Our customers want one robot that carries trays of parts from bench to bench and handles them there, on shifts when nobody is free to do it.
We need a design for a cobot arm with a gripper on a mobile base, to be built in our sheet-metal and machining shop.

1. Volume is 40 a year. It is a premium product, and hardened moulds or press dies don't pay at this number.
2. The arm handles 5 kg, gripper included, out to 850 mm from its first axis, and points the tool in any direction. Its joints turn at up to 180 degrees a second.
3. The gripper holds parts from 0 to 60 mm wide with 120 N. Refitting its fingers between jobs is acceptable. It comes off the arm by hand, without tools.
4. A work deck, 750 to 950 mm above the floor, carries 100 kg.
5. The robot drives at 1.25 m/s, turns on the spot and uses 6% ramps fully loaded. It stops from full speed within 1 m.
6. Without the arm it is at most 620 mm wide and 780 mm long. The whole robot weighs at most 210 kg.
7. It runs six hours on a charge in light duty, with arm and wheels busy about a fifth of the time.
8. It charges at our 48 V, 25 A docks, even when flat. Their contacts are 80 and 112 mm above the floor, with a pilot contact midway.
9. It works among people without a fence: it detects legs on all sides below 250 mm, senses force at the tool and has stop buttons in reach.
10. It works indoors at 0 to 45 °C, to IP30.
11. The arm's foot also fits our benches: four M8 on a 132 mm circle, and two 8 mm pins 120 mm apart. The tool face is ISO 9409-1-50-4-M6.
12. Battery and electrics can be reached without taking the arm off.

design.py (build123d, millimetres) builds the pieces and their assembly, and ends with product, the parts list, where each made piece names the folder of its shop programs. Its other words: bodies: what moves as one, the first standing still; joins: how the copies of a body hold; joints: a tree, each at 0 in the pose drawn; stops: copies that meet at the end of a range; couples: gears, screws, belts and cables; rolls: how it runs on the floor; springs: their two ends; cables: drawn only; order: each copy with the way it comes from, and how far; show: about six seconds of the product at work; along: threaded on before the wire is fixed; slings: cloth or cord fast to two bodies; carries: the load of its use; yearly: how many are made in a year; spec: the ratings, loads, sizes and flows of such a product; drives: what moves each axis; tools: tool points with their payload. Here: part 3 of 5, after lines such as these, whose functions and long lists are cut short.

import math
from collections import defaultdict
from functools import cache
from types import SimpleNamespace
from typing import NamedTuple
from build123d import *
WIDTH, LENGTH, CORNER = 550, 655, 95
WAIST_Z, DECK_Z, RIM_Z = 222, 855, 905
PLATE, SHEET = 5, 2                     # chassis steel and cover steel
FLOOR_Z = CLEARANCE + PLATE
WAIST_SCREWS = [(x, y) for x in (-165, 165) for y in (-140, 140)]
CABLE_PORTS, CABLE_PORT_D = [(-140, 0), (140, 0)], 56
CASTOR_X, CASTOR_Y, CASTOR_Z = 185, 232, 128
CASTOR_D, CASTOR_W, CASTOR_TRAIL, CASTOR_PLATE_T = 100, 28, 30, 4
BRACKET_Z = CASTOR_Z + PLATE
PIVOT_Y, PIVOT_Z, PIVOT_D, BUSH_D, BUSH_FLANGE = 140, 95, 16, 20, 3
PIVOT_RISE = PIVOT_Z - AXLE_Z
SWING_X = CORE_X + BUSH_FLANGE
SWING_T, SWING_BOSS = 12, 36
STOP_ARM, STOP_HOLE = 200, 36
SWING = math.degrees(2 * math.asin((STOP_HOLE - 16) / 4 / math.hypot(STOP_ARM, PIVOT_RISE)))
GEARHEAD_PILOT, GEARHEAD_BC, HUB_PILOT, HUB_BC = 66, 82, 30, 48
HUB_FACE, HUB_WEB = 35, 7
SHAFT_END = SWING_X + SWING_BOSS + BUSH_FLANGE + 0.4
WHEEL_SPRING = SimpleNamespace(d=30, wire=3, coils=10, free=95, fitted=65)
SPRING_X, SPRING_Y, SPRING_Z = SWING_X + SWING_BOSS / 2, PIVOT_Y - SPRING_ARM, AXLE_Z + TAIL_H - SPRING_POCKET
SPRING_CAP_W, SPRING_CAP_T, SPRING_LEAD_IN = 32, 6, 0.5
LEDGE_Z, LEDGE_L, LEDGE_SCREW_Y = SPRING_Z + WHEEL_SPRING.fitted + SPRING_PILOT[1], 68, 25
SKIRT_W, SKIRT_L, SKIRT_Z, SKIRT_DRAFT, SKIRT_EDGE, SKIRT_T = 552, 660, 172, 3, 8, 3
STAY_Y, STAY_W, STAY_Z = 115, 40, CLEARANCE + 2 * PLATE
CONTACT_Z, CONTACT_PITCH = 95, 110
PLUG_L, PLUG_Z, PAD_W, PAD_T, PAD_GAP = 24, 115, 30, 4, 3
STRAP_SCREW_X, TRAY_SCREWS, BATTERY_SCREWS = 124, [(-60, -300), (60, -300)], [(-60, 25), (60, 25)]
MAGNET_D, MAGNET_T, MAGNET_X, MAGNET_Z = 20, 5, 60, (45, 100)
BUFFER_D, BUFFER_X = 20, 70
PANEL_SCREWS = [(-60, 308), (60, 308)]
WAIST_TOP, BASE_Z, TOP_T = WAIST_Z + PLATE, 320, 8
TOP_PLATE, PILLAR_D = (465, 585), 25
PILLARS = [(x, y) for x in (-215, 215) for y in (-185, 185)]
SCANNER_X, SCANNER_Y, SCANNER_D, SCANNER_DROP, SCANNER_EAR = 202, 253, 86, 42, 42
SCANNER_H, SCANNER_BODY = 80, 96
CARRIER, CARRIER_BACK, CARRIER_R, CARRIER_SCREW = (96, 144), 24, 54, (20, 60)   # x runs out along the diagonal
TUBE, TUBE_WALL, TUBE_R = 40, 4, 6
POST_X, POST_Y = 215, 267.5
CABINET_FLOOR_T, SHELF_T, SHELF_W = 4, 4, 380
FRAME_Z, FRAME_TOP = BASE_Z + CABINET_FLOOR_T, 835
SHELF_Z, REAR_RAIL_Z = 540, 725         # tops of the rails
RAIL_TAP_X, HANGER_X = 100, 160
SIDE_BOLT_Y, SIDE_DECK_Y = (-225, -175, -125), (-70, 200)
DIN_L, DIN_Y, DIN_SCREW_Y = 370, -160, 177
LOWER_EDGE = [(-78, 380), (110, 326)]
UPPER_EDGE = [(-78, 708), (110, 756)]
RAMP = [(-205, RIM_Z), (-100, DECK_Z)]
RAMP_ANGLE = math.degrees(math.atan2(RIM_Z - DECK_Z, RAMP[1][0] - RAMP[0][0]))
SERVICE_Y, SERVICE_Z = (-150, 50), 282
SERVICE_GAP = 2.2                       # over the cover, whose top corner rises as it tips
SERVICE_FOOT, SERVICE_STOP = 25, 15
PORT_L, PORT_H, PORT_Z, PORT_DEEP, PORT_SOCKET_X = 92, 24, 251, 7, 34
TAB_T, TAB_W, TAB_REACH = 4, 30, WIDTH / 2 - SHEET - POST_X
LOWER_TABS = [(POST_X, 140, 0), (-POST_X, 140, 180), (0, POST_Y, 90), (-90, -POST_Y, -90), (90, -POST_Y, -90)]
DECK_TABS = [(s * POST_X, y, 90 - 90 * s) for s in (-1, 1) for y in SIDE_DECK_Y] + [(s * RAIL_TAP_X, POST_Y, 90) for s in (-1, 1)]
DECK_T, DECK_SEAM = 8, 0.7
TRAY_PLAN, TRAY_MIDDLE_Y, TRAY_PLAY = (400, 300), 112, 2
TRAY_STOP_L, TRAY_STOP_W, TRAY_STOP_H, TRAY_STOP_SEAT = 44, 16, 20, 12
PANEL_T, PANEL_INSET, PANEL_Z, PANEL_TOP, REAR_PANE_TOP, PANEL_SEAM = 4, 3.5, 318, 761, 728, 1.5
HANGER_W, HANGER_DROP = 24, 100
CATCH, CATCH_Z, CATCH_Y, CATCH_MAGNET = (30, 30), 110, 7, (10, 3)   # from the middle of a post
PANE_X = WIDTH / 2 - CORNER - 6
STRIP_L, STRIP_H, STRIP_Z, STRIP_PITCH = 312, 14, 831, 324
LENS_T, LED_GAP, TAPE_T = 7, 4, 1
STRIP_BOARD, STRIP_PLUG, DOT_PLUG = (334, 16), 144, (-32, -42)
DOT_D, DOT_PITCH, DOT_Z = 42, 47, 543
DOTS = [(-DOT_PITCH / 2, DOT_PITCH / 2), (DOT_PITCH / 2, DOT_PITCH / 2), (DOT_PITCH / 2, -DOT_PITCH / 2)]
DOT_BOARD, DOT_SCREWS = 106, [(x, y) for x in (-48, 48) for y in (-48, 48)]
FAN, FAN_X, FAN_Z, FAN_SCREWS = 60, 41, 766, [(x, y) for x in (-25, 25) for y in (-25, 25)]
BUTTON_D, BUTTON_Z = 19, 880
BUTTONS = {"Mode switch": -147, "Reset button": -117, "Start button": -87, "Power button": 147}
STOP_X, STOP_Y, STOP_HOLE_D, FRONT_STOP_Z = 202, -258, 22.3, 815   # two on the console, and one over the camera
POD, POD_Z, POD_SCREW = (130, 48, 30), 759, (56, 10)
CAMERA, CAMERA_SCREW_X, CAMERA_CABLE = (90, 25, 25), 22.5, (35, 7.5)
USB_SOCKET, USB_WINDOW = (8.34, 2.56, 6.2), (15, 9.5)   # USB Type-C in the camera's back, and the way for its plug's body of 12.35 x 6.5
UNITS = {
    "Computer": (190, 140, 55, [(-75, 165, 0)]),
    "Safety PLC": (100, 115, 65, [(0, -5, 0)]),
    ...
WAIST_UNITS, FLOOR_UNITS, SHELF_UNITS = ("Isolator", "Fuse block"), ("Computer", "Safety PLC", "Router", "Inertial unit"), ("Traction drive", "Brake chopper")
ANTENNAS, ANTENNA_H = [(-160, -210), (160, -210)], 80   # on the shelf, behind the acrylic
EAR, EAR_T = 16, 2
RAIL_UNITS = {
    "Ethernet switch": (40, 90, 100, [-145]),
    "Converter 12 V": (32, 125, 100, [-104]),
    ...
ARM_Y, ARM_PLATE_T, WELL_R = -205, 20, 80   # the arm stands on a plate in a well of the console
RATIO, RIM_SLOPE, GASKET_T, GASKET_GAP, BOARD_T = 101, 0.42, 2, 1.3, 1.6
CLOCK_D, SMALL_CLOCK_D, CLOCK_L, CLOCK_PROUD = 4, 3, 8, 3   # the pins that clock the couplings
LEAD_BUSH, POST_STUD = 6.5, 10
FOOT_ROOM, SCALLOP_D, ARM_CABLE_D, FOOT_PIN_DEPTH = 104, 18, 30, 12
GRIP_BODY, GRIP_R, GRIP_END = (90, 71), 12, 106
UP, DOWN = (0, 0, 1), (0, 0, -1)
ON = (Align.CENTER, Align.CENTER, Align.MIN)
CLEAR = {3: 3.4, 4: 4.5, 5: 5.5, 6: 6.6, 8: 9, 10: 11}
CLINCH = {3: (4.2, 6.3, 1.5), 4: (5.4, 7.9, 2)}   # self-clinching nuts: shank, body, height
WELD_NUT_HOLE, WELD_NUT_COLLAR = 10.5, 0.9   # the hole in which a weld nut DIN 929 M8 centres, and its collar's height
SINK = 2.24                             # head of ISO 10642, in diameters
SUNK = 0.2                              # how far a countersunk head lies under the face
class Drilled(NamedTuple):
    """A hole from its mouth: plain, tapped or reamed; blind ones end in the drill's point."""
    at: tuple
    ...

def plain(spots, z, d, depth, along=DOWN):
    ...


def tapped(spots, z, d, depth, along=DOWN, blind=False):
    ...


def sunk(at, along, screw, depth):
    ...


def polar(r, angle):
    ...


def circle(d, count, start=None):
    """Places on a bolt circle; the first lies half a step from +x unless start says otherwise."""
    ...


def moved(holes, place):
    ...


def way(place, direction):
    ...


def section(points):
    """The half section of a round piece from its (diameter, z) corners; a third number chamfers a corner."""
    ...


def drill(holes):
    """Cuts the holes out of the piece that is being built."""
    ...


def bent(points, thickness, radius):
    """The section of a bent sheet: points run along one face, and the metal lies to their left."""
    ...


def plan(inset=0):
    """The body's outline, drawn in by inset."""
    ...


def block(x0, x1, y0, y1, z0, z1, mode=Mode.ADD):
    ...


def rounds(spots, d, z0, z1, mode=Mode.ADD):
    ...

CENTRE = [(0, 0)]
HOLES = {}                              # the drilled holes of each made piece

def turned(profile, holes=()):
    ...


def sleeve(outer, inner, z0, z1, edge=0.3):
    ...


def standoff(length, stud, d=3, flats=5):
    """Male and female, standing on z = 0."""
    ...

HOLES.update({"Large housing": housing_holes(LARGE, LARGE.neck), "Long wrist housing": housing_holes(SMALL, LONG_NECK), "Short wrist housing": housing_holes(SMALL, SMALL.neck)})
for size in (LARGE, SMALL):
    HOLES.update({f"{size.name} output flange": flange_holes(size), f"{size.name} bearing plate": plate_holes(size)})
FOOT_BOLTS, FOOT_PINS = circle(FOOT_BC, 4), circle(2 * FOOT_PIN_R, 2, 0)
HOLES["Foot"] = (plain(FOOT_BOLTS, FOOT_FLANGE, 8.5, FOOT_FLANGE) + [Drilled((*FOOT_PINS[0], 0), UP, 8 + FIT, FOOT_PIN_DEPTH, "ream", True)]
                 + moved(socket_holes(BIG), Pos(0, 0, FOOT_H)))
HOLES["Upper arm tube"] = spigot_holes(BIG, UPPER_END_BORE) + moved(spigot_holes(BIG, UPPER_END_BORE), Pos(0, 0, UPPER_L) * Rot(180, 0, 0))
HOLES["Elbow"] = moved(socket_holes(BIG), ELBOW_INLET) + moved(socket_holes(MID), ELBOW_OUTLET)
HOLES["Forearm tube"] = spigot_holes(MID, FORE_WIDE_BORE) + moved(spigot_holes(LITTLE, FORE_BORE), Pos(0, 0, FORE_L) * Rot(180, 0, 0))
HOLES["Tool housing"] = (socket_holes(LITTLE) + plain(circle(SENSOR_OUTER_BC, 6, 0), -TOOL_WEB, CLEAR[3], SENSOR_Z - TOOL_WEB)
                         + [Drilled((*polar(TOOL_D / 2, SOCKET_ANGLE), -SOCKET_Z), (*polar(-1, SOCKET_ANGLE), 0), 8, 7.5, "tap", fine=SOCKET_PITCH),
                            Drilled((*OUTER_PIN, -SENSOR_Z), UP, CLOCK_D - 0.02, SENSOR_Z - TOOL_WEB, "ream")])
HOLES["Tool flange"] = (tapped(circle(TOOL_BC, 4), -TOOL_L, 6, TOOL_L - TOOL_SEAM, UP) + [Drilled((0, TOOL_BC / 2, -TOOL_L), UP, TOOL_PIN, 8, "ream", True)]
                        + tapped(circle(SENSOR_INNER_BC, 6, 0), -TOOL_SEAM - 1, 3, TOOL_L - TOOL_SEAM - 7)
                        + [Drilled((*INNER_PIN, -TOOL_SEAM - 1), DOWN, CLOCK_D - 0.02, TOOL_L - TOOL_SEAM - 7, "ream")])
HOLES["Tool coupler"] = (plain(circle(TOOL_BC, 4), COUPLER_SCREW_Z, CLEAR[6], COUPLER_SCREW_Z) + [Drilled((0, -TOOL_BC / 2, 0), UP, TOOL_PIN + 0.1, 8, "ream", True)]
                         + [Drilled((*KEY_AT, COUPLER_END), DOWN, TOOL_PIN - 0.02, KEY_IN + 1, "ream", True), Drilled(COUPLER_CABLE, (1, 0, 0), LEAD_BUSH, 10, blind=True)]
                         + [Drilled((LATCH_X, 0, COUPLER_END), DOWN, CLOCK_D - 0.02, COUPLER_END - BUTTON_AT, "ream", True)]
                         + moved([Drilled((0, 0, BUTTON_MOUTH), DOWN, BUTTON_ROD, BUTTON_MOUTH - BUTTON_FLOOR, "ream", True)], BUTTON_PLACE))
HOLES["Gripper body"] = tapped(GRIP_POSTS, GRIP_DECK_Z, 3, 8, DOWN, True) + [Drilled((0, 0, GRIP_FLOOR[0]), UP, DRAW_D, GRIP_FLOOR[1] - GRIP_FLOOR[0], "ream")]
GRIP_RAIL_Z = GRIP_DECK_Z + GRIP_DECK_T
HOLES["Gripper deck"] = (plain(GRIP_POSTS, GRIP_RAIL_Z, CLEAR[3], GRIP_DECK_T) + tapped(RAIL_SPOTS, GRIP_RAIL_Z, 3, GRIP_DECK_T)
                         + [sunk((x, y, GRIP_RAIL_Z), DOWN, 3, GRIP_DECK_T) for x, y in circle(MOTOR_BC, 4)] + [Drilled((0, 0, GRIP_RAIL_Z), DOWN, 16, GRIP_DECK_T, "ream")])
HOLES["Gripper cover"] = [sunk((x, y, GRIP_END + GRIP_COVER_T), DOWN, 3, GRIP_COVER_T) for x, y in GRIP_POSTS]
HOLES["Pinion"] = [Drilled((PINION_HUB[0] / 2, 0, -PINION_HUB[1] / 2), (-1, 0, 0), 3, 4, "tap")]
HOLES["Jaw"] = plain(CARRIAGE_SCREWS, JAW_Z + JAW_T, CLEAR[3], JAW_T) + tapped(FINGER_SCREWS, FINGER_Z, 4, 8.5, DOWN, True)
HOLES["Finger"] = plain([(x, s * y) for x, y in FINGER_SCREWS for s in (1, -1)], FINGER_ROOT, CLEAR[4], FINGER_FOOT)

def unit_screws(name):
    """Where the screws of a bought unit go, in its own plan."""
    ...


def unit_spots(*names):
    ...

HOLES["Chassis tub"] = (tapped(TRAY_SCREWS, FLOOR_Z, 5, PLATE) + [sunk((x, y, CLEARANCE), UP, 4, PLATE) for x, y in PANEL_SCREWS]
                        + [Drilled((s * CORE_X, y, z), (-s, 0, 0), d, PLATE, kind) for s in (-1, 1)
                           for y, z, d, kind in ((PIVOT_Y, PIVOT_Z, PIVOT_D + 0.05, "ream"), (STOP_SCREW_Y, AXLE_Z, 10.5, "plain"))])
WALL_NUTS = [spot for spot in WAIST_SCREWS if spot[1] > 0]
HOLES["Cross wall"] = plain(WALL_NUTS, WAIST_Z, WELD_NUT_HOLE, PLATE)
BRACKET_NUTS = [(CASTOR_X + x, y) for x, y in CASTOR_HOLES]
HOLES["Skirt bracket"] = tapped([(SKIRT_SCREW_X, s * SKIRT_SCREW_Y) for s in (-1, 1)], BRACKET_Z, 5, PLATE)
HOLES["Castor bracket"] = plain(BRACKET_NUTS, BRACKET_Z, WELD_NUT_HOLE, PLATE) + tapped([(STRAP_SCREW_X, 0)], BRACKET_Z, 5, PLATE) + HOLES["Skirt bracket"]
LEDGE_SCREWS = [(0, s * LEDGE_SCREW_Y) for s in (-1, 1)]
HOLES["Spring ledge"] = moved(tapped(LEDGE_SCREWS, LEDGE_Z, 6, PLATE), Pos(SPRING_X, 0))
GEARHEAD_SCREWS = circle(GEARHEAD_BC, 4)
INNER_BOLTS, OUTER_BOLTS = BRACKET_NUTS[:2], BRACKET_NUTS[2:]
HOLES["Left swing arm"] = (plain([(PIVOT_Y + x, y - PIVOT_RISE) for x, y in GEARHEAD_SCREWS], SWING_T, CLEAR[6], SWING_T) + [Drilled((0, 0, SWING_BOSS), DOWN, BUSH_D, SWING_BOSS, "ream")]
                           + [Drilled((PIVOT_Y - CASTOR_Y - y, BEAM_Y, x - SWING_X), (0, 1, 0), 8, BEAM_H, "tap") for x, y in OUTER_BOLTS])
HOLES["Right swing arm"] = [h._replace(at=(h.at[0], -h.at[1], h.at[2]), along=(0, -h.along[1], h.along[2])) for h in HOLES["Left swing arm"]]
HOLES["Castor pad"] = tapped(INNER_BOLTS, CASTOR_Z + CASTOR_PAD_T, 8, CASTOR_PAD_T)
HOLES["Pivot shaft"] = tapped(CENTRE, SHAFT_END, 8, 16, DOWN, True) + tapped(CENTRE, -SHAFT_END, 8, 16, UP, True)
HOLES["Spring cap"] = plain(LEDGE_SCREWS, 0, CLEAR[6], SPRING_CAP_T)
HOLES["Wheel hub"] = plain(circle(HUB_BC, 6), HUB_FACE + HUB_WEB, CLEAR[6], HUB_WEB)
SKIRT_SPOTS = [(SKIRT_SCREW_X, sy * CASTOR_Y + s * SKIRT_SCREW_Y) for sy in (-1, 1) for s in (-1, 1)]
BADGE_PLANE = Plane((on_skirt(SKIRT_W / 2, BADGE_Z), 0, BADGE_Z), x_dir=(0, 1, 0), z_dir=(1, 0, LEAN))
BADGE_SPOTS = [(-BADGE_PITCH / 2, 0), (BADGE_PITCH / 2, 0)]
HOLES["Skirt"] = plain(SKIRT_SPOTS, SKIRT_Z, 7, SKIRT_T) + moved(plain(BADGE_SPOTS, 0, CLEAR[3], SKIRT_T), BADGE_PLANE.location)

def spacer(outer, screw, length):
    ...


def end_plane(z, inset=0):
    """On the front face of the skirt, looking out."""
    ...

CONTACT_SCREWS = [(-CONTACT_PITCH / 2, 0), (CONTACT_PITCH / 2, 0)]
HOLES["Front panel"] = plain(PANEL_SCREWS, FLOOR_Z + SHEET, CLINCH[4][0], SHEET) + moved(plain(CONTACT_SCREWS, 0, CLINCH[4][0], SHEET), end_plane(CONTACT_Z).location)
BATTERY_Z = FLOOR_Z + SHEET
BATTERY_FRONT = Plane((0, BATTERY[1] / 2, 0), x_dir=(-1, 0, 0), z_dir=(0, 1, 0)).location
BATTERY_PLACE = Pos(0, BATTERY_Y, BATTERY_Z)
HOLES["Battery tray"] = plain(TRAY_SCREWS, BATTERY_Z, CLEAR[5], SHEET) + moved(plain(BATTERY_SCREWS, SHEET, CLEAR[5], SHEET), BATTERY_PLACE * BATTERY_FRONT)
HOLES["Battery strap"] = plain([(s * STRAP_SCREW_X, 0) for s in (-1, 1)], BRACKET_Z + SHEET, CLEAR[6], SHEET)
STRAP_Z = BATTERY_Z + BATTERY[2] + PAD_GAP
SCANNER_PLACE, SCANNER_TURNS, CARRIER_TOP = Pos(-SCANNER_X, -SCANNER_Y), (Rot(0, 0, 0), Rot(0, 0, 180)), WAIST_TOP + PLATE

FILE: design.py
SCANNER_EARS = [(SCANNER_EAR, -SCANNER_EAR), (-SCANNER_EAR, SCANNER_EAR)]
DIAGONAL = SCANNER_PLACE * Rot(0, 0, 225)
CARRIER_SCREWS = [(CARRIER_SCREW[0], s * CARRIER_SCREW[1]) for s in (-1, 1)]

SERVICE_MAGNETS = [(-WIDTH / 2 + 19, y) for y in (SERVICE_Y[0] + 30, SERVICE_Y[1] - 30)]
SERVICE_STOPS = [(-WIDTH / 2 + SERVICE_FOOT + 3.5, y) for y in (SERVICE_Y[0] + SERVICE_STOP, SERVICE_Y[1] - SERVICE_STOP)]
HOLES["Waist plate"] = (tapped(unit_spots(*WAIST_UNITS) + SERVICE_STOPS, WAIST_TOP, 4, PLATE) + plain([tab[:2] for tab in LOWER_TABS], WAIST_TOP, CLEAR[6], PLATE)
                        + [hole for turn in SCANNER_TURNS for hole in moved(plain(CARRIER_SCREWS, WAIST_TOP, CLEAR[5], PLATE), turn * DIAGONAL)])
HOLES["Scanner carrier"] = moved(tapped(SCANNER_EARS, CARRIER_TOP, 4, PLATE), SCANNER_PLACE) + moved(tapped(CARRIER_SCREWS, CARRIER_TOP, 5, PLATE), DIAGONAL)


def plate(outline, z, thickness, openings, holes=()):
    """A flat piece; openings are (places, diameter)."""
    with BuildPart() as part:
        with BuildSketch(Plane.XY.offset(z)):
            add(outline)
            for spots, d in openings:
                with Locations(*spots):
                    Circle(d / 2, mode=Mode.SUBTRACT)
        extrude(amount=thickness)
        if holes:
            drill(holes)
    return part.part


def make_waist_plate():
    with BuildSketch() as outline:
        add(plan(SHEET + 0.5))
        with Locations(*[turn * DIAGONAL * Pos(CORNER / 2, 0) for turn in SCANNER_TURNS]):
            SlotCenterToCenter(CORNER, SCANNER_D + 2, mode=Mode.SUBTRACT)
    return plate(outline.sketch, WAIST_Z, PLATE, [(CABLE_PORTS, CABLE_PORT_D), (WAIST_SCREWS, CLEAR[8]), (PILLARS, CLEAR[10]), (SERVICE_MAGNETS, MAGNET_D + 0.2)], HOLES["Waist plate"])


def make_scanner_carrier():
    """It also closes the waist plate's slot."""
    with BuildSketch() as outline:
        with Locations(DIAGONAL):
            Circle(CARRIER_R)
        with Locations(DIAGONAL * Pos(CARRIER[0] / 2 - CARRIER_BACK, 0)):
            RectangleRounded(*CARRIER, 8)
        add(plan(SHEET + 0.5), mode=Mode.INTERSECT)
    return plate(outline.sketch, WAIST_TOP, PLATE, [([(-SCANNER_X, -SCANNER_Y)], SCANNER_D + 1)], HOLES["Scanner carrier"])


PILLAR_L = BASE_Z - TOP_T - WAIST_TOP
PILLAR_PROFILE = [(0, 0), (PILLAR_D, 0, 0.8), (PILLAR_D, PILLAR_L, 0.8), (0, PILLAR_L)]
HOLES["Pillar"] = tapped(CENTRE, PILLAR_L, 10, 21, DOWN, True) + tapped(CENTRE, 0, 10, 21, UP, True)


def make_pillar():
    return turned(PILLAR_PROFILE, HOLES["Pillar"])


DIN_SCREWS, DIN_PLACE = [(0, -DIN_SCREW_Y), (0, DIN_SCREW_Y)], Pos(0, DIN_Y, FRAME_Z) * Rot(0, 0, 90)
FLOOR_SCREWS = [(y, DIN_Y) for _, y in DIN_SCREWS] + unit_spots(*FLOOR_UNITS)


def make_top_plate():
    return plate(RectangleRounded(*TOP_PLATE, 60), BASE_Z - TOP_T, TOP_T, [(CABLE_PORTS, CABLE_PORT_D + 6), (PILLARS, CLEAR[10]), (FLOOR_SCREWS, 10)])


def snap_bush(grip):
    """It snaps into a cable port; z = 0 is the plate's top."""
    d, barb = CABLE_PORT_D, -grip - 0.2
    with BuildPart() as part:
        revolve(section([(d - 3, barb - 3), (d - 1.5, barb - 3), (d + 1, barb), (d - 0.2, barb), (d - 0.2, 0), (d + 5, 0), (d + 5, 1.5), (d - 3, 1.5, 0.7)]), Axis.Z)
        with BuildSketch():
            with PolarLocations(d / 2, 12):
                Rectangle(6, 1.5)
        extrude(amount=barb - 3, mode=Mode.SUBTRACT)
    return part.part


def make_waist_bush():
    return snap_bush(PLATE)


def make_cabinet_bush():
    return snap_bush(SHELF_T)


def make_safety_scanner():
    """Upside down: z = 0 is the top of its carrier, and the optics hood hangs below the waist plate."""
    waist = WAIST_Z - CARRIER_TOP
    low = waist - SCANNER_DROP
    with BuildPart() as part:
        revolve(section([(0, low), (SCANNER_D, low, 2), (SCANNER_D, low + 11), (SCANNER_D - 4, low + 11), (SCANNER_D - 16, waist - 5), (SCANNER_D, waist - 5), (SCANNER_D, 0),
                         (SCANNER_BODY, 0), (SCANNER_BODY, low + SCANNER_H, 3), (0, low + SCANNER_H)]), Axis.Z)
        with BuildSketch():
            SlotCenterToCenter(2 * math.hypot(*SCANNER_EARS[0]), 16, rotation=-45)
            with Locations(*SCANNER_EARS):
                Circle(CLEAR[4] / 2, mode=Mode.SUBTRACT)
        extrude(amount=EAR_T)
        block(40, 58, -10, 10, 4, 24)   # plug; its leads are long enough for the scanner to be drawn out
    return part.part


def boxed(name):
    """A bought unit with two mounting ears and a row of sockets on top."""
    length, width, height, _ = UNITS[name]
    with BuildPart() as part:
        Box(length, width, height - 6, align=ON)
        fillet(part.edges().filter_by(Axis.Z), 3)
        block(-length * 0.35, length * 0.35, -7, 7, height - 6, height)
        with BuildSketch():
            RectangleRounded(length + 2 * EAR, width, 3)
            with Locations(*unit_screws(name)):
                Circle(CLEAR[4] / 2, mode=Mode.SUBTRACT)
        extrude(amount=EAR_T)
    return part.part


def make_isolator():
    _, width, height, _ = UNITS["Isolator"]
    with BuildPart() as part:
        add(boxed("Isolator"))
        with BuildSketch(Plane((0, width / 2, height / 2), z_dir=(0, 1, 0))):
            Circle(16)
        extrude(amount=5)
        block(-4, 4, width / 2, width / 2 + 16, height / 2 - 15, height / 2 + 15)   # handle
    return part.part


def make_fuse_block():
    _, width, height, _ = UNITS["Fuse block"]
    with BuildPart() as part:
        add(boxed("Fuse block"))
        with BuildSketch(Plane((0, width / 2, height / 2), x_dir=(1, 0, 0), z_dir=(0, 1, 0))):   # blade fuses, toward the service cover
            with GridLocations(10, 0, 6, 1):
                Rectangle(5, 19)
        extrude(amount=8)
    return part.part


def railed(name):
    """A bought unit whose foot snaps onto the 35 mm rail (EN 60715)."""
    wide, length, height, _ = RAIL_UNITS[name]
    with BuildPart() as part:
        block(-length / 2, length / 2, -wide / 2, wide / 2, 4, height * 0.7)
        block(-22, 22, -wide / 2, wide / 2, height * 0.7, height)
        with BuildSketch(Plane.XZ):
            Polygon((-18, 4), (18, 4), (16.8, 6), (16.8, 6.5), (17.5, 6.5), (17.5, 7.5), (-17.5, 7.5), (-17.5, 6.5), (-16.8, 6.5), (-16.8, 6), align=None)
        extrude(amount=wide, both=True, mode=Mode.SUBTRACT)
    return part.part


def make_computer():
    return boxed("Computer")


def make_safety_plc():
    return boxed("Safety PLC")


def make_router():
    return boxed("Router")


def make_inertial_unit():
    return boxed("Inertial unit")


def make_traction_drive():
    return boxed("Traction drive")


def make_arm_controller():
    return boxed("Arm controller")


def make_brake_chopper():
    return boxed("Brake chopper")


def make_antenna():
    """z = 0 is the shelf's top."""
    return turned([(0, -12), (12, -12), (12, 0), (28, 0), (28, 10), (20, ANTENNA_H, 4), (0, ANTENNA_H)])


def make_power_switch():
    return railed("Power switch")


def make_charge_contactor():
    return railed("Charge contactor")


def make_precharge_relay():
    return railed("Precharge relay")


def make_ethernet_switch():
    return railed("Ethernet switch")


def make_contactor():
    return railed("Contactor")


def make_converter_24_v():
    return railed("Converter 24 V")


def make_converter_12_v():
    return railed("Converter 12 V")


def make_mounting_rail():
    half = [(17.5, 7.5), (12.5, 7.5), (12.5, 1)], [(13.5, 0), (13.5, 6.5), (17.5, 6.5)]
    with BuildPart() as part:
        with BuildSketch(Plane.XZ):
            Polygon(*half[1], *half[0], *[(-x, z) for x, z in (half[1] + half[0])[::-1]], align=None)
        extrude(amount=DIN_L / 2, both=True)
        rounds(DIN_SCREWS, CLEAR[4], 0, 1, Mode.SUBTRACT)
    return part.part


# ---------------------------------------------------------------- cabinet frame
POST_L, SIDE_RAIL_L, CROSS_RAIL_L = FRAME_TOP - FRAME_Z, 2 * POST_Y - TUBE, 2 * POST_X - TUBE
HALF = TUBE / 2
TOP_BOLTS, BOTTOM_BOLTS = [(y, 0) for y in SIDE_BOLT_Y], [(y, 0) for _, y in PILLARS[:2]]   # their heads pass one wall and clamp the other
CATCH_SCREWS = [(s * CATCH_Z, CATCH_Y) for s in (-1, 1)]
HOLES["Frame post"] = tapped(CATCH_SCREWS, HALF, 5, TUBE_WALL)
HOLES["Top side rail"] = plain(TOP_BOLTS, HALF, CLEAR[8], TUBE_WALL) + plain(TOP_BOLTS, -HALF, 15, TUBE_WALL, UP) + tapped([(y, 0) for y in SIDE_DECK_Y], HALF, 4, TUBE_WALL)
HOLES["Bottom side rail"] = plain(BOTTOM_BOLTS, -HALF, CLEAR[10], TUBE_WALL, UP) + plain(BOTTOM_BOLTS, HALF, 18, TUBE_WALL)
HOLES["Cross rail"] = tapped([(s * x, 0) for s in (-1, 1) for x in (RAIL_TAP_X, HANGER_X)], HALF, 4, TUBE_WALL)


def square_tube(length, holes):
    with BuildPart() as part:
        with BuildSketch(Plane.YZ):
            RectangleRounded(TUBE, TUBE, TUBE_R)
            RectangleRounded(TUBE - 2 * TUBE_WALL, TUBE - 2 * TUBE_WALL, TUBE_R - TUBE_WALL, mode=Mode.SUBTRACT)
        extrude(amount=length / 2, both=True)
        if holes:
            drill(holes)
    return part.part


def make_frame_post():
    return square_tube(POST_L, HOLES["Frame post"])


def make_top_side_rail():
    return square_tube(SIDE_RAIL_L, HOLES["Top side rail"])


def make_bottom_side_rail():
    return square_tube(SIDE_RAIL_L, HOLES["Bottom side rail"])


def make_cross_rail():
    return square_tube(CROSS_RAIL_L, HOLES["Cross rail"])


HOLES["Cabinet floor"] = tapped(FLOOR_SCREWS, FRAME_Z, 4, CABINET_FLOOR_T)


def make_cabinet_floor():
    """The lower edges of the front and rear panes stand between its rim and the lower band."""
    return plate(plan(PANEL_INSET + PANEL_T + 0.5), BASE_Z, CABINET_FLOOR_T, [(CABLE_PORTS, CABLE_PORT_D), (PILLARS, CLEAR[10])], HOLES["Cabinet floor"])


SHELF_SCREWS = [(x, y) for x in (-RAIL_TAP_X, RAIL_TAP_X) for y in (-POST_Y, POST_Y)]
HOLES["Shelf"] = tapped(unit_spots("Arm controller", *SHELF_UNITS), SHELF_Z + SHELF_T, 4, SHELF_T)


def make_shelf():
    return plate(RectangleRounded(SHELF_W, 2 * POST_Y + TUBE - 8, 6), SHELF_Z, SHELF_T, [(CABLE_PORTS, CABLE_PORT_D), (SHELF_SCREWS, CLEAR[4] + 0.5), (ANTENNAS, 12.5)], HOLES["Shelf"])


ARM_PLATE_BOLTS = [(s * POST_X, y) for s in (-1, 1) for y in SIDE_BOLT_Y]
ARM_PLATE_Y = (-POST_Y - HALF, RAMP[1][0])
HOLES["Arm plate"] = (tapped(ARM_PLATE_BOLTS + [(x, ARM_Y + y) for x, y in FOOT_BOLTS], DECK_Z, 8, ARM_PLATE_T)
                      + [Drilled((x, ARM_Y + y, DECK_Z), DOWN, 8 - 0.02, 12, "ream", True) for x, y in FOOT_PINS])


def arm_plate_outline(gap=0):
    with BuildSketch() as sketch:
        with Locations((0, sum(ARM_PLATE_Y) / 2)):
            RectangleRounded(2 * (POST_X + gap) + TUBE, ARM_PLATE_Y[1] - ARM_PLATE_Y[0] + 2 * gap, 6 + gap)
    return sketch.sketch


def make_arm_plate():
    return plate(arm_plate_outline(), FRAME_TOP, ARM_PLATE_T, [([(0, ARM_Y)], ARM_CABLE_D)], HOLES["Arm plate"])


TRAY_STOPS = [Pos(sx * (TRAY_PLAN[0] / 2 + TRAY_PLAY), TRAY_MIDDLE_Y + sy * (TRAY_PLAN[1] / 2 + TRAY_PLAY), DECK_Z) * Rot(0, 0, turn)
              for sx, sy, turn in ((1, 1, 0), (-1, 1, 90), (-1, -1, 180), (1, -1, 270))]
TRAY_STOP_SCREWS = [(-TRAY_STOP_L / 2, TRAY_STOP_W / 2), (TRAY_STOP_W / 2, -TRAY_STOP_L / 2)]
HOLES["Tray stop"] = plain(TRAY_STOP_SCREWS, TRAY_STOP_SEAT, CLEAR[6], TRAY_STOP_SEAT)
HOLES["Work deck"] = ([sunk((x, y, DECK_Z), DOWN, 4, DECK_T) for x, y, _ in DECK_TABS]
                      + [hole for place in TRAY_STOPS for hole in moved(tapped(TRAY_STOP_SCREWS, 0, 6, DECK_T), place)])


def make_work_deck():
    """On either side of the arm plate it reaches back to the foot of the console's ramp, and closes the cabinet there."""
    with BuildPart() as part:
        extrude(Pos(0, 0, DECK_Z - DECK_T) * plan(SHEET + DECK_SEAM), DECK_T)
        split(bisect_by=Plane.XZ.offset(-RAMP_END.X - DECK_SEAM), keep=Keep.BOTTOM)
        extrude(arm_plate_outline(DECK_SEAM), DECK_Z, mode=Mode.SUBTRACT)
        drill(HOLES["Work deck"])
    return part.part


def make_tray_stop():
    """z = 0 lies on the deck, and the tray's corner points to the origin."""
    with BuildPart() as part:
        with BuildSketch() as outline:
            Polygon((-TRAY_STOP_L, 0), (0, 0), (0, -TRAY_STOP_L), (TRAY_STOP_W, -TRAY_STOP_L), (TRAY_STOP_W, TRAY_STOP_W), (-TRAY_STOP_L, TRAY_STOP_W), align=None)
            fillet(outline.vertices().sort_by_distance((TRAY_STOP_W, TRAY_STOP_W))[0], TRAY_STOP_W / 2)
        extrude(amount=TRAY_STOP_H)
        chamfer(part.faces().sort_by(Axis.Z)[-1].outer_wire().edges(), 1)
        rounds(TRAY_STOP_SCREWS, 11, TRAY_STOP_SEAT, TRAY_STOP_H, Mode.SUBTRACT)
        drill(HOLES["Tray stop"])
    return part.part


def make_deck_spacer():
    return spacer(16, 5, DECK_Z - DECK_T - TAB_T - FRAME_TOP)


# ---------------------------------------------------------------- covers of the cabinet
def face_plane(turn, z, inset=0, half=None):
    """On a side of the body, looking out: turn 0 is the rear, 90 the right, 180 the front, 270 the left."""
    half = (WIDTH if turn % 180 else LENGTH) / 2
    return Plane(Rot(0, 0, turn) * Plane.XZ.offset(half - inset).location * Pos(0, z))


def band_between(low, high, inset=0, thickness=SHEET):
    """A hoop in the body's outline, between two edges that are given as (y, z)."""
    edge = lambda line: [(-LENGTH, line[0][1]), *line, (LENGTH, line[-1][1])]
    with BuildPart() as part:
        with BuildSketch():
            add(plan(inset))
            add(plan(inset + thickness), mode=Mode.SUBTRACT)
        extrude(amount=RIM_Z)
        with BuildSketch(Plane.YZ) as side:
            Polygon(*edge(low), *edge(high)[::-1], align=None)
            fillet([v for v in side.vertices() if abs(v.X) < LENGTH and any(len(line) > 1 and (v.X, v.Y) in line for line in (low, high))], 50)
        extrude(amount=WIDTH, both=True, mode=Mode.INTERSECT)
    return part.part


def make_lower_band():
    with BuildPart() as part:
        add(band_between([(0, WAIST_Z)], LOWER_EDGE))
        block(-WIDTH, 0, *SERVICE_Y, WAIST_Z, SERVICE_Z, Mode.SUBTRACT)
        with BuildSketch(face_plane(0, PORT_Z)):
            SlotOverall(PORT_L, PORT_H)
        extrude(amount=-SHEET, mode=Mode.SUBTRACT)
    return part.part


POD_SCREWS = [(s * POD_SCREW[0], POD_SCREW[1]) for s in (-1, 1)]
HOLES["Upper band"] = moved(plain(POD_SCREWS, 0, CLINCH[3][0], SHEET), face_plane(180, POD_Z).location)
STRIP_TURNS = (0, 90, 270)


def make_upper_band():
    with BuildPart() as part:
        add(band_between(UPPER_EDGE, RAMP))
        with BuildSketch(*[face_plane(turn, STRIP_Z) for turn in STRIP_TURNS]):
            SlotOverall(STRIP_L + 0.6, STRIP_H + 0.6)
        extrude(amount=-SHEET, mode=Mode.SUBTRACT)
        with BuildSketch(face_plane(0, 0)):
            with Locations((-FAN_X, FAN_Z), (FAN_X, FAN_Z)):
                Circle(FAN / 2 - 2)
                with Locations(*FAN_SCREWS):
                    Circle(CLEAR[4] / 2)
            with Locations(*[(x, BUTTON_Z) for x in BUTTONS.values()]):
                Circle(BUTTON_D / 2 + 0.2)
        extrude(amount=-SHEET, mode=Mode.SUBTRACT)
        with BuildSketch(face_plane(180, POD_Z)):
            with Locations(CAMERA_CABLE):   # wider than the window in the pod, so that the plug passes and lies on plastic
                RectangleRounded(USB_WINDOW[0] + 3, USB_WINDOW[1] + 2.5, 3)
            with Locations((0, FRONT_STOP_Z - POD_Z)):
                Circle(STOP_HOLE_D / 2)
        extrude(amount=-SHEET, mode=Mode.SUBTRACT)
        drill(HOLES["Upper band"])
    return part.part


def tab_outline():
    with BuildSketch() as tab:
        with Locations((TAB_REACH, 0)):
            Rectangle(TAB_REACH + 12, TAB_W, align=(Align.MAX, Align.CENTER))
        fillet(tab.vertices().group_by(Axis.X)[0], 6)
    return tab.sketch


def make_band_tab():
    return plate(tab_outline(), 0, TAB_T, [(CENTRE, CLEAR[6])])


HOLES["Waist tab"] = tapped(CENTRE, TAB_T, 5, TAB_T)


def make_waist_tab():
    return plate(tab_outline(), 0, TAB_T, [], HOLES["Waist tab"])


def well(radius):
    """The plan of the notch in which the arm's foot stands."""
    with BuildSketch() as sketch:
        with Locations((0, ARM_Y)):
            Circle(radius)
            Rectangle(2 * radius, LENGTH, align=(Align.CENTER, Align.MIN))
    return sketch.sketch


RAMP_END = Vector(RAMP[1]) + Vector(polar(-4.5, -RAMP_ANGLE))


def make_console():
    with BuildPart() as part:
        extrude(Plane.YZ * bent([tuple(RAMP_END)[:2], RAMP[0], (-LENGTH / 2, RIM_Z)], SHEET, 48), WIDTH / 2, both=True)
        extrude(plan(SHEET), RIM_Z, mode=Mode.INTERSECT)
        extrude(well(WELL_R + SHEET), RIM_Z, mode=Mode.SUBTRACT)
        rounds([(-STOP_X, STOP_Y), (STOP_X, STOP_Y)], STOP_HOLE_D, DECK_Z, RIM_Z, Mode.SUBTRACT)
    return part.part


def make_well_wall():
    with BuildPart() as part:
        extrude(well(WELL_R + SHEET) - well(WELL_R), RIM_Z)
        with BuildSketch(Plane.YZ) as side:
            end = Vector(RAMP[1]) + Vector(polar(-10, -RAMP_ANGLE))
            Polygon((-LENGTH, DECK_Z), (end.X, DECK_Z), (end.X, end.Y), RAMP[0], (-LENGTH, RIM_Z), align=None)
            fillet(side.vertices().sort_by_distance(RAMP[0])[0], 50)
        extrude(amount=WIDTH, both=True, mode=Mode.INTERSECT)
    return part.part


def make_service_cover():
    """Its foot stands on two magnets and against two screw heads, so a push on its top tips it out. Isolator and fuses are behind it."""
    with BuildPart() as part:
        line = [(-WIDTH / 2, SERVICE_Z - SERVICE_GAP), (-WIDTH / 2, WAIST_TOP), (-WIDTH / 2 + SERVICE_FOOT, WAIST_TOP)]
        extrude(Plane.XZ.offset(-sum(SERVICE_Y) / 2) * bent(line, SHEET, SHEET), (SERVICE_Y[1] - SERVICE_Y[0]) / 2 - 1, both=True)
    return part.part


def make_port_cover():
    """A sunken obround cup; z = 0 is the band's inside."""
    with BuildPart() as part:
        with BuildSketch():
            SlotOverall(PORT_L + 20, PORT_H + 16)
        extrude(amount=-2)
        with BuildSketch():
            SlotOverall(PORT_L + 2, PORT_H + 2)
        extrude(amount=-PORT_DEEP - 2)
        with BuildSketch():
            SlotOverall(PORT_L - 2, PORT_H - 2)
        extrude(amount=-PORT_DEEP, mode=Mode.SUBTRACT)
        rounds([(PORT_SOCKET_X, 0)], 12.4, -PORT_DEEP - 2, 0, Mode.SUBTRACT)
    return part.part


def make_service_socket():
    """M12, X-coded to IEC 61076-2-109; z = 0 is the floor of the cup."""
    return turned([(0, -16), (12, -16), (12, 0), (17, 0), (17, 2), (15, 2), (15, 9, 0.5), (12, 9), (12, 1), (8, 1), (8, 8), (0, 8)])


def make_right_side_panel():
    """It lies between the bands, and a suction lifter draws it off sideways: the way to all the cabinet's electrics."""
    low, high = [[(y, z + shift) for y, z in line] for line, shift in ((LOWER_EDGE, PANEL_SEAM), (UPPER_EDGE, -PANEL_SEAM))]
    with BuildPart() as part:
        add(band_between(low, high, PANEL_INSET, PANEL_T))
        split(bisect_by=Plane.YZ.offset(PANE_X + 1))
    return part.part


def make_left_side_panel():
    return mirror(make_right_side_panel(), Plane.YZ)


def make_panel_catch():
    """Bonded in a side panel's corner: it hangs on a screw head in the post, and its magnet holds it there. z = 0 is the post's middle."""
    with BuildPart() as part:
        with BuildSketch(Plane.YZ):
            with Locations((LENGTH / 2 - CORNER - POST_Y, WIDTH / 2 - CORNER - POST_X)):
                Circle(CORNER - PANEL_INSET - PANEL_T)
            with Locations((0, HALF)):
                Rectangle(CATCH[1], TUBE, align=(Align.CENTER, Align.MIN), mode=Mode.INTERSECT)
        extrude(amount=CATCH[0] / 2, both=True)
        add(Pos(0, CATCH_Y, HALF) * turned([(0, 0), (11, 0), (9.2, 1), (9.2, 6), (0, 6)]), mode=Mode.SUBTRACT)
        rounds([(0, -CATCH_Y)], CATCH_MAGNET[0] + 0.3, HALF, HALF + CATCH_MAGNET[1], Mode.SUBTRACT)
    return part.part


def pane(top, openings):
    return plate(Pos(0, (PANEL_Z + top) / 2) * RectangleRounded(2 * PANE_X, top - PANEL_Z, 2), -PANEL_T, PANEL_T, openings)


def make_front_pane():
    return pane(PANEL_TOP, [])


def make_rear_pane():
    return pane(REAR_PANE_TOP, [([(x, DOT_Z + y) for x, y in DOTS], DOT_D + 0.4)])


HANGER_REACH = LENGTH / 2 - PANEL_INSET - PANEL_T - POST_Y


def make_pane_hanger():
    """It lies on a cross rail, with the origin at its screw; the slot takes up the scatter of frame and hood."""
    with BuildPart() as part:
        extrude(Plane.YZ * bent([(-12, 0), (HANGER_REACH - SHEET, 0), (HANGER_REACH - SHEET, -HANGER_DROP)], SHEET, SHEET), HANGER_W / 2, both=True)
        with BuildSketch():
            SlotCenterToCenter(6, CLEAR[4], rotation=90)
        extrude(amount=SHEET, mode=Mode.SUBTRACT)
    return part.part


# ---------------------------------------------------------------- lamps, fans, buttons and camera
STRIP_SCREWS = [(k * STRIP_PITCH / 6, 0) for k in (-3, -1, 1, 3)]
STRIP_FLANGE = (STRIP_PITCH + 14, STRIP_H + 6)
HOLES["Strip lens"] = tapped(STRIP_SCREWS[::3], 0, 3, LENS_T) + tapped(STRIP_SCREWS[1:3], -LENS_T, 3, 7.2, UP, True)
HOLES["Dot lens"] = tapped(DOT_SCREWS, 0, 3, LENS_T)


STRIP_PROUD = TAPE_T + SHEET + 1


def make_lens_tape():
    """Sticky on both sides; it lets the acrylic grow along the steel."""
    with BuildPart() as part:
        with BuildSketch():
            RectangleRounded(*STRIP_FLANGE, 3)
            SlotOverall(STRIP_L + 0.6, STRIP_H + 0.6, mode=Mode.SUBTRACT)
        extrude(amount=TAPE_T)
    return part.part


def make_strip_lens():
    """z = 0 lies on the tape."""
    with BuildPart() as part:
        with BuildSketch():
            RectangleRounded(*STRIP_FLANGE, 3)
        extrude(amount=-LENS_T)
        with BuildSketch():
            SlotOverall(STRIP_L, STRIP_H)
        extrude(amount=STRIP_PROUD)
        drill(HOLES["Strip lens"])
    return part.part


def make_dot_lens():
    with BuildPart() as part:
        with BuildSketch():
            RectangleRounded(DOT_BOARD + 2, DOT_BOARD + 2, 5)
        extrude(amount=-LENS_T)
        rounds(DOTS, DOT_D, 0, PANEL_T + 1)
        drill(HOLES["Dot lens"])
    return part.part


def make_strip_board():
    return plate(Rectangle(*STRIP_BOARD), 0, BOARD_T, [(STRIP_SCREWS, 3.2)])


def make_dot_board():
    return plate(Rectangle(DOT_BOARD, DOT_BOARD), 0, BOARD_T, [(DOT_SCREWS, 3.2)])


def make_board_spacer():
    return turned(sleeve(6, 3.2, 0, LED_GAP, 0.2))


def make_fan():
    with BuildPart() as part:
        with BuildSketch():
            RectangleRounded(FAN, FAN, 4)
            Circle(FAN / 2 - 1.5, mode=Mode.SUBTRACT)
            with Locations(*FAN_SCREWS):
                Circle(2, mode=Mode.SUBTRACT)
        extrude(amount=-25)
        rounds(CENTRE, 26, -25, -2)
        with PolarLocations(20, 4):
            with Locations((0, 0, -24)):
                Box(18, 3, 2)
        with PolarLocations(19.5, 7):
            with Locations((0, 0, -11)):
                Box(15, 17, 1, rotation=(45, 0, 0))
    return part.part


def make_fan_guard():
    with BuildPart() as part:
        with BuildSketch():
            RectangleRounded(FAN + 2, FAN + 2, 3)
            for r in range(FAN // 2 - 2, 5, -4):
                Circle(r, mode=Mode.SUBTRACT)
                Circle(r - 2.4)
            Rectangle(FAN, 2, rotation=45)
            Rectangle(FAN, 2, rotation=-45)
            with Locations(*FAN_SCREWS):
                Circle(CLEAR[4] / 2, mode=Mode.SUBTRACT)
        extrude(amount=3)
    return part.part


def button():
    """z = 0 is the panel's face."""
    return turned([(0, -32), (BUTTON_D - 3, -32), (BUTTON_D - 3, -16), (BUTTON_D, -16), (BUTTON_D, 0), (22, 0), (22, 10, 1), (17, 10), (17, 12, 0.6), (0, 12)])


def make_mode_switch():
    with BuildPart() as part:
        add(button())
        block(-2.5, 2.5, -8, 8, 12, 18)
    return part.part


def make_reset_button():
    return button()


def make_start_button():
    return button()


def make_power_button():
    return button()


def panel_nut(thread):
    with BuildPart() as part:
        with BuildSketch():
            RegularPolygon(thread / 2 + 2, 6, major_radius=False)
            Circle(thread / 2, mode=Mode.SUBTRACT)
        extrude(amount=4)
    return part.part


def make_button_nut():
    return panel_nut(BUTTON_D)


def make_socket_nut():
    return panel_nut(12)


def make_stop_button_nut():
    return panel_nut(22)


def make_stop_button_body():
    return turned([(0, -38), (20, -38), (20, -14), (22, -14), (22, 0), (28, 0), (28, 4), (23, 17), (0, 17)])


def make_stop_button_head():
    return turned([(0, 17), (26, 17), (30, 24), (30, 37, 2), (0, 38)])


CAMERA_SCREWS = [(-CAMERA_SCREW_X, 0), (CAMERA_SCREW_X, 0)]


def make_camera_pod():
    """z = 0 is the band's face; the camera sits in a pocket and looks ahead."""
    length, high, deep = POD
    floor = deep - CAMERA[2]
    with BuildPart() as part:
        with BuildSketch():
            RectangleRounded(length, high, 12)
        extrude(amount=deep, taper=8)
        fillet(part.edges().group_by(Axis.Z)[-1], 3)
        with BuildSketch(Plane.XY.offset(floor)):
            RectangleRounded(CAMERA[0] + 1, CAMERA[1] + 1, 5)
        extrude(amount=deep, mode=Mode.SUBTRACT)
        rounds(POD_SCREWS + CAMERA_SCREWS, CLEAR[3], 0, deep, Mode.SUBTRACT)
        rounds(POD_SCREWS, 6.5, 4, deep, Mode.SUBTRACT)
        rounds(CAMERA_SCREWS, 6.5, 0, 2, Mode.SUBTRACT)
        with BuildSketch():
            with Locations(CAMERA_CABLE):
                RectangleRounded(*USB_WINDOW, 2)
        extrude(amount=floor, mode=Mode.SUBTRACT)
    return part.part


def make_depth_camera():
    with BuildPart() as part:
        with BuildSketch():
            RectangleRounded(*CAMERA[:2], 5)
        extrude(amount=CAMERA[2])
        rounds([(-25, 0), (0, 0), (25, 0), (36, 0)], 8, CAMERA[2] - 1, CAMERA[2], Mode.SUBTRACT)
        rounds(CAMERA_SCREWS, 3, 0, 5, Mode.SUBTRACT)
        with BuildSketch():
            with Locations(CAMERA_CABLE):
                SlotOverall(*USB_SOCKET[:2])
        extrude(amount=USB_SOCKET[2], mode=Mode.SUBTRACT)
    return part.part


# ---------------------------------------------------------------- standard fasteners
CAP_HEAD = {3: 5.5, 4: 7, 5: 8.5, 6: 10, 8: 13, 10: 16}
KEY = {3: 2.5, 4: 3, 5: 4, 6: 5, 8: 6, 10: 8}

SCREW_KINDS = {"Cap": "ISO4762", "Button": "ISO7380", "Countersunk": "ISO10642"}


@cache
def screw(kind, d, length):
    tip = [(0, -length), (d, -length, 0.1 * d)]
    head, top, key = {
        "Cap": ([(d, 0), (CAP_HEAD[d], 0), (CAP_HEAD[d], d, 0.08 * d)], d, KEY[d]),
        "Button": ([(d, 0), (1.9 * d - (d > 5) * 0.15 * d, 0), (1.9 * d - (d > 5) * 0.15 * d, 0.08 * d), (1.5 * d, 0.33 * d), (0.8 * d, 0.55 * d)], 0.55 * d, 0.63 * d),
        "Countersunk": ([(d, -0.62 * d), (SINK * d, 0)], 0, 0.63 * d)}[kind]
    with BuildPart() as part:
        revolve(section([*tip, *head, (0, top)]), Axis.Z)
        with BuildSketch(Plane.XY.offset(top)):
            RegularPolygon(key / 2, 6, major_radius=False)
        extrude(amount=-(0.55 if kind == "Cap" else 0.4) * d, mode=Mode.SUBTRACT)
    return part.part


def nut(d, flats, high):
    with BuildPart() as part:
        with BuildSketch():
            RegularPolygon(flats / 2, 6, major_radius=False)
            Circle(d / 2, mode=Mode.SUBTRACT)
        extrude(amount=high)
    return part.part


def make_nut_m3():
    return nut(3, 5.5, 2.4)


def make_nut_m10():
    return nut(10, 16, 8.4)


def make_weld_nut():
    with BuildPart() as part:
        add(nut(8, 14, 6.5))
        rounds(CENTRE, WELD_NUT_HOLE - 0.1, -WELD_NUT_COLLAR, 0)
        rounds(CENTRE, 8, -WELD_NUT_COLLAR, 0, Mode.SUBTRACT)
    return part.part


def clinch_nut(d):
    shank, body, high = CLINCH[d]
    return turned([(d, -0.9), (shank, -0.9), (shank, 0), (body, 0), (body, high), (d, high)])


def make_clinch_nut_m3():
    return clinch_nut(3)


def make_clinch_nut_m4():
    return clinch_nut(4)


def make_set_screw():
    with BuildPart() as part:
        revolve(section([(0, -4), (3, -4, 0.36), (3, 0), (0, 0)]), Axis.Z)
        with BuildSketch():
            RegularPolygon(0.75, 6, major_radius=False)
        extrude(amount=-1.5, mode=Mode.SUBTRACT)
    return part.part


def make_foot_pin():
    return turned([(0, 0), (8, 0, 0.8), (8, 20, 0.8), (0, 20)])


def make_tool_pin():
    return turned([(0, 0), (6, 0, 0.6), (6, 12, 0.6), (0, 12)])


def make_clocking_pin():
    return turned([(0, 0), (CLOCK_D, 0, 0.4), (CLOCK_D, CLOCK_L, 0.4), (0, CLOCK_L)])


def make_small_clocking_pin():
    return turned([(0, 0), (SMALL_CLOCK_D, 0, 0.3), (SMALL_CLOCK_D, CLOCK_L, 0.3), (0, CLOCK_L)])


def make_gripper_standoff():
    return standoff(GRIP_END - GRIP_RAIL_Z, POST_STUD)


# ---------------------------------------------------------------- putting it together
PLACES, BODIES, SCREWS = defaultdict(list), defaultdict(list, base=[]), {}
JOINS, JOINTS, COUPLES, DRIVES, STOPS, SPRINGS, CABLES, ORDER, CAPS, BELLOWS = [], [], [], [], [], [], [], [], [], []
HERE, PATCH = Location(), "nylon locking patch"


def spot(place, at=(0, 0, 0)):
    return [round(v, 4) for v in (place * Pos(*at)).position]


def facing(at, out):
    return Plane(at, z_dir=out).location


def put(piece, place=HERE, body="base"):
    PLACES[piece].append(place)
    BODIES[body].append(f"{piece}-{len(PLACES[piece])}")
    return BODIES[body][-1]


def step(steps, copies, side, travel, frame=HERE):
    steps.append({"put": [copies] if isinstance(copies, str) else list(copies), "from": way(frame, side), "travel": travel})
    return copies


def fit(steps, piece, frame, side, travel, body="base", at=HERE):
    """Places one copy in a frame, and brings it in from that side of the frame."""
    return step(steps, put(piece, frame * at, body), side, travel, frame)


def group(steps, name, inner, side, travel, frame=HERE):
    steps.append({"group": name, "steps": inner})
    step(steps, "@" + name, side, travel, frame)


def join(how, one, *others):
    JOINS.extend([one, other, how] for other in others)


def screws(steps, kind, d, length, frame, seats, body="base", travel=None, lock="thread lock"):
    """Screws on their seats, (place, way out); parallel ones go in in one step. On plastics a nylon patch locks them, and in plastics nothing."""
    piece, ways = f"{kind} screw M{d}x{length}" + (f" with {lock}" if lock else ""), defaultdict(list)
    SCREWS[piece] = (kind, d, length)
    for at, out in seats:
        ways[tuple(round(v, 5) for v in out)].append(put(piece, frame * facing(at, out), body))
    for out, copies in ways.items():
        step(steps, copies, out, travel or length + 2, frame)
    return [copy for copies in ways.values() for copy in copies]


def reach_in(steps, side):
    """The copies of the last step are first brought in from the side."""
    last = steps.pop()
    steps.append({"put": last["put"], "path": [[v * last["travel"] for v in last["from"]], list(side)]})


def on(spots, z, out=UP):
    return [((x, y, z), out) for x, y in spots]


def in_sinks(holes):
    return [(tuple(Vector(h.at) + Vector(h.along) * SUNK), tuple(-Vector(h.along))) for h in holes if h.sink]


def hinge(name, carrier, moves, frame, axis=UP, **more):
    JOINTS.append({"name": name, "type": "hinge", "on": carrier, "moves": moves, "at": spot(frame), "axis": way(frame, axis), **more})


def cable(d, finish, corners):
    """A cable through corners, (body, place), each of which it rounds."""
    points = [Vector(p) for _, p in corners]
    runs = [b - a for a, b in zip(points, points[1:])]
    through = [(corners[0][0], points[0], runs[0])]
    for k, (a, b) in enumerate(zip(runs, runs[1:]), 1):
        share = [0.98 if k == 1 else 0.49, 0.98 if k == len(runs) - 1 else 0.49]
        back = min(max(4.5 * d * math.tan(math.radians(a.get_angle(b)) / 2), d), share[0] * a.length, share[1] * b.length)
        through += [(corners[k][0], points[k] - a.normalized() * back, a), (corners[k][0], points[k] + b.normalized() * back, b)]
    through.append((corners[-1][0], points[-1], runs[-1]))
    kept = [t for k, t in enumerate(through) if k in (0, len(through) - 1) or min((t[1] - through[k - 1][1]).length * (2 if k > 1 else 1), (t[1] - points[-1]).length) > 1.2]
    CABLES.append({"d": d, "finish": finish, "through": [[body, [round(v, 2) for v in p], [round(v, 4) for v in run.normalized()]] for body, p, run in kept]})


def fit_unit(steps, name, z, side=UP, travel=100):
    for x, y, turn in UNITS[name][3]:
        step(steps, put(name, Pos(x, y, z) * Rot(0, 0, turn)), side, travel)
    screws(steps, "Button", 4, 6, HERE, on(unit_spots(name), z + EAR_T))


def fit_nuts(steps, piece, frame, spots, z, out):
    return step(steps, [put(piece, frame * facing((x, y, z), out)) for x, y in spots], out, 15, frame)


def fit_port_bushes(steps, piece, plate_copy, z):
    join("snap", plate_copy, *step(steps, [put(piece, Pos(x, y, z)) for x, y in CABLE_PORTS], UP, 15))


def fit_castor(steps, sx, sy, carrier):
    name, place = f"{'rear' if sy < 0 else 'front'} {'left' if sx < 0 else 'right'} castor", Pos(sx * CASTOR_X, sy * CASTOR_Y)
    axle = place * Pos(0, -CASTOR_TRAIL, CASTOR_D / 2) * Rot(0, -90, 0)
    parts = step(steps, [put("Castor plate", place, carrier), put("Castor fork", place, name), put("Castor wheel", axle, name + " wheel")], DOWN, 140)
    hinge(name + " swivel", carrier, name, place * Pos(0, 0, 115))
    hinge(name + " wheel", name, name + " wheel", axle)
    return [name + " wheel", parts[2]]


def corner(sx, sy):
    return Pos(0, sy * CASTOR_Y) * Rot(0, 0, 90 - 90 * sx)


def ledge_place(sx):
    return Pos(0, SPRING_Y) * Rot(0, 0, 90 - 90 * sx)


def under_castor(spots):
    return on(spots, CASTOR_Z - CASTOR_PLATE_T, DOWN)


def fit_chassis():
    tub = fit(ORDER, "Chassis tub", HERE, UP, 300)
    brackets = [step(ORDER, put(piece, corner(sx, sy)), (0, sy, 0), 200) for piece, sy in (("Castor bracket", -1), ("Skirt bracket", 1)) for sx in (-1, 1)]
    stays = [fit(ORDER, "Skirt stay", Pos(0, sy * STAY_Y) * Rot(0, 0, turn), (1, 0, 0), 100) for sy in (-1, 1) for turn in (180, 0)]
    ledges = [fit(ORDER, "Spring ledge", ledge_place(sx), (1, 0, 0), 100) for sx in (-1, 1)]
    join("weld", tub, *brackets, *stays, *ledges)   # MIG fillet welds
    for end, place, pair in (("rear", Rot(0, 0, 180), brackets[:2]), ("front", HERE, brackets[2:])):
        wall = []
        join("weld", fit(wall, "Cross wall", place, UP, 50), tub, *pair, *fit_nuts(wall, "Weld nut", place, WALL_NUTS, WAIST_Z - PLATE, DOWN))
        group(ORDER, end + " wall with nuts", wall, (0, 1, 0), 200, place)
    for copy, sx in zip(brackets, (-1, 1)):
        join("weld", copy, *fit_nuts(ORDER, "Weld nut", corner(sx, -1), BRACKET_NUTS, BRACKET_Z, UP))
    wheels = []
    for sx in (-1, 1):
        wheels.append(fit_castor(ORDER, sx, -1, "base"))
        screws(ORDER, "Cap", 8, 16, corner(sx, -1), under_castor(BRACKET_NUTS))
    fit(ORDER, "Pivot shaft", Pos(0, PIVOT_Y, PIVOT_Z) * Rot(0, 90, 0), UP, 480)
    return wheels


def fit_drive_wheel(side, sx):
    swing, wheel, unit = f"{side} swing arm", f"{side} wheel", []
    pivot = Plane((sx * SWING_X, PIVOT_Y, PIVOT_Z), x_dir=(0, -1, 0), z_dir=(sx, 0, 0)).location
    axle, stop_at, front = pivot * Pos(PIVOT_Y, sx * PIVOT_RISE), [(STOP_ARM, sx * PIVOT_RISE)], corner(sx, 1)
    arm = fit(unit, swing.capitalize(), pivot, UP, 50, swing)
    join("press", arm, fit(unit, "Pivot bush", pivot, DOWN, 20, swing), fit(unit, "Pivot bush", pivot, UP, 20, swing, Pos(0, 0, SWING_BOSS) * Rot(180, 0, 0)))
    motor = step(unit, [put("Traction motor", axle, swing), put("Traction output", axle, wheel)], DOWN, 50, axle)
    screws(unit, "Cap", 6, 20, axle, on(GEARHEAD_SCREWS, SWING_T), swing)
    rim = []
    hub, tyre = fit(rim, "Wheel hub", axle, UP, 40, wheel), fit(rim, "Tyre", axle, UP, 40, wheel)
    join("glue", hub, tyre)   # retaining compound
    group(unit, wheel + " with tyre", rim, UP, 40, axle)
    screws(unit, "Cap", 6, 16, axle, on(circle(HUB_BC, 6), HUB_FACE + HUB_WEB), wheel)
    castor = []
    fit(castor, "Castor pad", front, UP, 20, swing)
    front_wheel = fit_castor(castor, sx, 1, swing)
    screws(castor, "Cap", 8, 12, front, under_castor(INNER_BOLTS), swing)
    group(unit, side + " castor with pad", castor, (0, 1, 0), 120)
    screws(unit, "Cap", 8, 25, front, under_castor(OUTER_BOLTS), swing)
    stop, = screws(ORDER, "Cap", 10, 16, pivot, on(stop_at, -BUSH_FLANGE))
    fit_nuts(ORDER, "Nut M10", pivot, stop_at, -BUSH_FLANGE - PLATE, DOWN)
    group(ORDER, side + " wheel unit", unit, UP, 240, pivot)
    fit(ORDER, "Pivot washer", pivot, UP, 10, at=Pos(0, 0, SHAFT_END - SWING_X))
    screws(ORDER, "Button", 8, 16, pivot, on(CENTRE, SHAFT_END - SWING_X + 2))
    well = ledge_place(sx) * Pos(SPRING_X, 0)
    spring = fit(ORDER, "Wheel spring", well, UP, 80, at=Pos(0, 0, SPRING_Z))
    fit(ORDER, "Spring cap", well, UP, 40, at=Pos(0, 0, LEDGE_Z) * Rot(180, 0, 0))
    screws(ORDER, "Cap", 6, 30, well, on(LEDGE_SCREWS, LEDGE_Z + SPRING_CAP_T))   # threaded to the head; they catch over the free spring while the rocker hangs on its stop
    SPRINGS.append({"copy": spring, "from": [swing, spot(well, (0, 0, SPRING_Z))], "to": ["base", spot(well, (0, 0, SPRING_Z + WHEEL_SPRING.fitted))]})
    # The floor sets it: the wheel can rise or drop 9 mm against the line of the castors, and the spring presses all the way.
    hinge(side + " suspension", "base", swing, pivot * Pos(0, 0, SWING_BOSS / 2), range=[-SWING, SWING], holds_by="load")
    hinge(wheel, swing, wheel, axle * Pos(0, 0, HUB_FACE), (0, 0, -sx))
    STOPS.extend({"joint": side + " suspension", "at": end, "between": [arm, stop]} for end in (-SWING, SWING))
    DRIVES.append({"joint": wheel, "by": motor, "rated": 15, "peak": 40, "speed": 955, "brake": True})
    return [front_wheel, [wheel, tyre]]


def fit_skirt_and_battery():
    tray, back = [], Rot(0, 0, 180)
    holder = fit(tray, "Battery tray", HERE, UP, 50)
    magnets = [fit(tray, "Cover magnet", back * end_plane(z, SHEET + MAGNET_T).location, UP, 10, at=Pos(s * MAGNET_X, 0)) for z in MAGNET_Z for s in (-1, 1)]
    join("glue", holder, *magnets)
    fit(tray, "Battery", BATTERY_PLACE, UP, 140)
    screws(tray, "Button", 5, 10, BATTERY_PLACE * BATTERY_FRONT, on(BATTERY_SCREWS, SHEET))
    group(ORDER, "battery in its tray", tray, (0, -1, 0), 300)
    screws(ORDER, "Button", 5, 8, HERE, on(TRAY_SCREWS, BATTERY_Z))
    strap, over = [], Pos(0, -CASTOR_Y)
    join("glue", fit(strap, "Battery strap", over, UP, 30), fit(strap, "Battery pad", over, DOWN, 30, at=Pos(0, 0, STRAP_Z - PAD_T)),
         *step(strap, [put("Hatch buffer", over * Pos(s * BUFFER_X, 0, STRAP_Z + SHEET)) for s in (-1, 1)], UP, 20))
    group(ORDER, "strap with pad", strap, UP, 100)
    screws(ORDER, "Button", 5, 8, Pos(0, -CASTOR_Y), on([(-STRAP_SCREW_X, 0), (STRAP_SCREW_X, 0)], BRACKET_Z + SHEET))
    front, contacts = [], end_plane(CONTACT_Z).location
    panel = fit(front, "Front panel", HERE, UP, 50)
    join("press", panel, *fit_nuts(front, "Clinch nut M4", HERE, PANEL_SCREWS, FLOOR_Z + SHEET, UP), *fit_nuts(front, "Clinch nut M4", contacts, CONTACT_SCREWS, -SHEET, DOWN))
    fit(front, "Charging contacts", contacts, UP, 20)
    screws(front, "Button", 4, 12, contacts, on(CONTACT_SCREWS, 8), lock=PATCH)
    group(ORDER, "front panel with contacts", front, (0, 1, 0), 200)
    screws(ORDER, "Countersunk", 4, 10, HERE, in_sinks(HOLES["Chassis tub"]))
    for side, place in (("right", HERE), ("left", back)):
        step(ORDER, [put("Skirt standoff", place * Pos(x, y, BRACKET_Z)) for x, y in SKIRT_SPOTS], UP, 100)
        skirt, badge = [], place * BADGE_PLANE.location
        fit(skirt, "Skirt", place, UP, 50)
        fit(skirt, "Badge", badge, UP, 10)
        screws(skirt, "Button", 3, 8, badge, on(BADGE_SPOTS, SHEET), lock=PATCH)
        fit_nuts(skirt, "Nut M3", badge, BADGE_SPOTS, -SKIRT_T, DOWN)
        group(ORDER, side + " skirt", skirt, (1, 0, 0), 200, place)
        screws(ORDER, "Button", 5, 12, place, on(SKIRT_SPOTS, SKIRT_Z), lock=PATCH)
    join("magnet", fit(ORDER, "Battery hatch", back, (0, 1, 0), 200), *magnets)


SERVICE_SOCKET = face_plane(0, PORT_Z, SHEET + PORT_DEEP).location * Pos(PORT_SOCKET_X, 0)
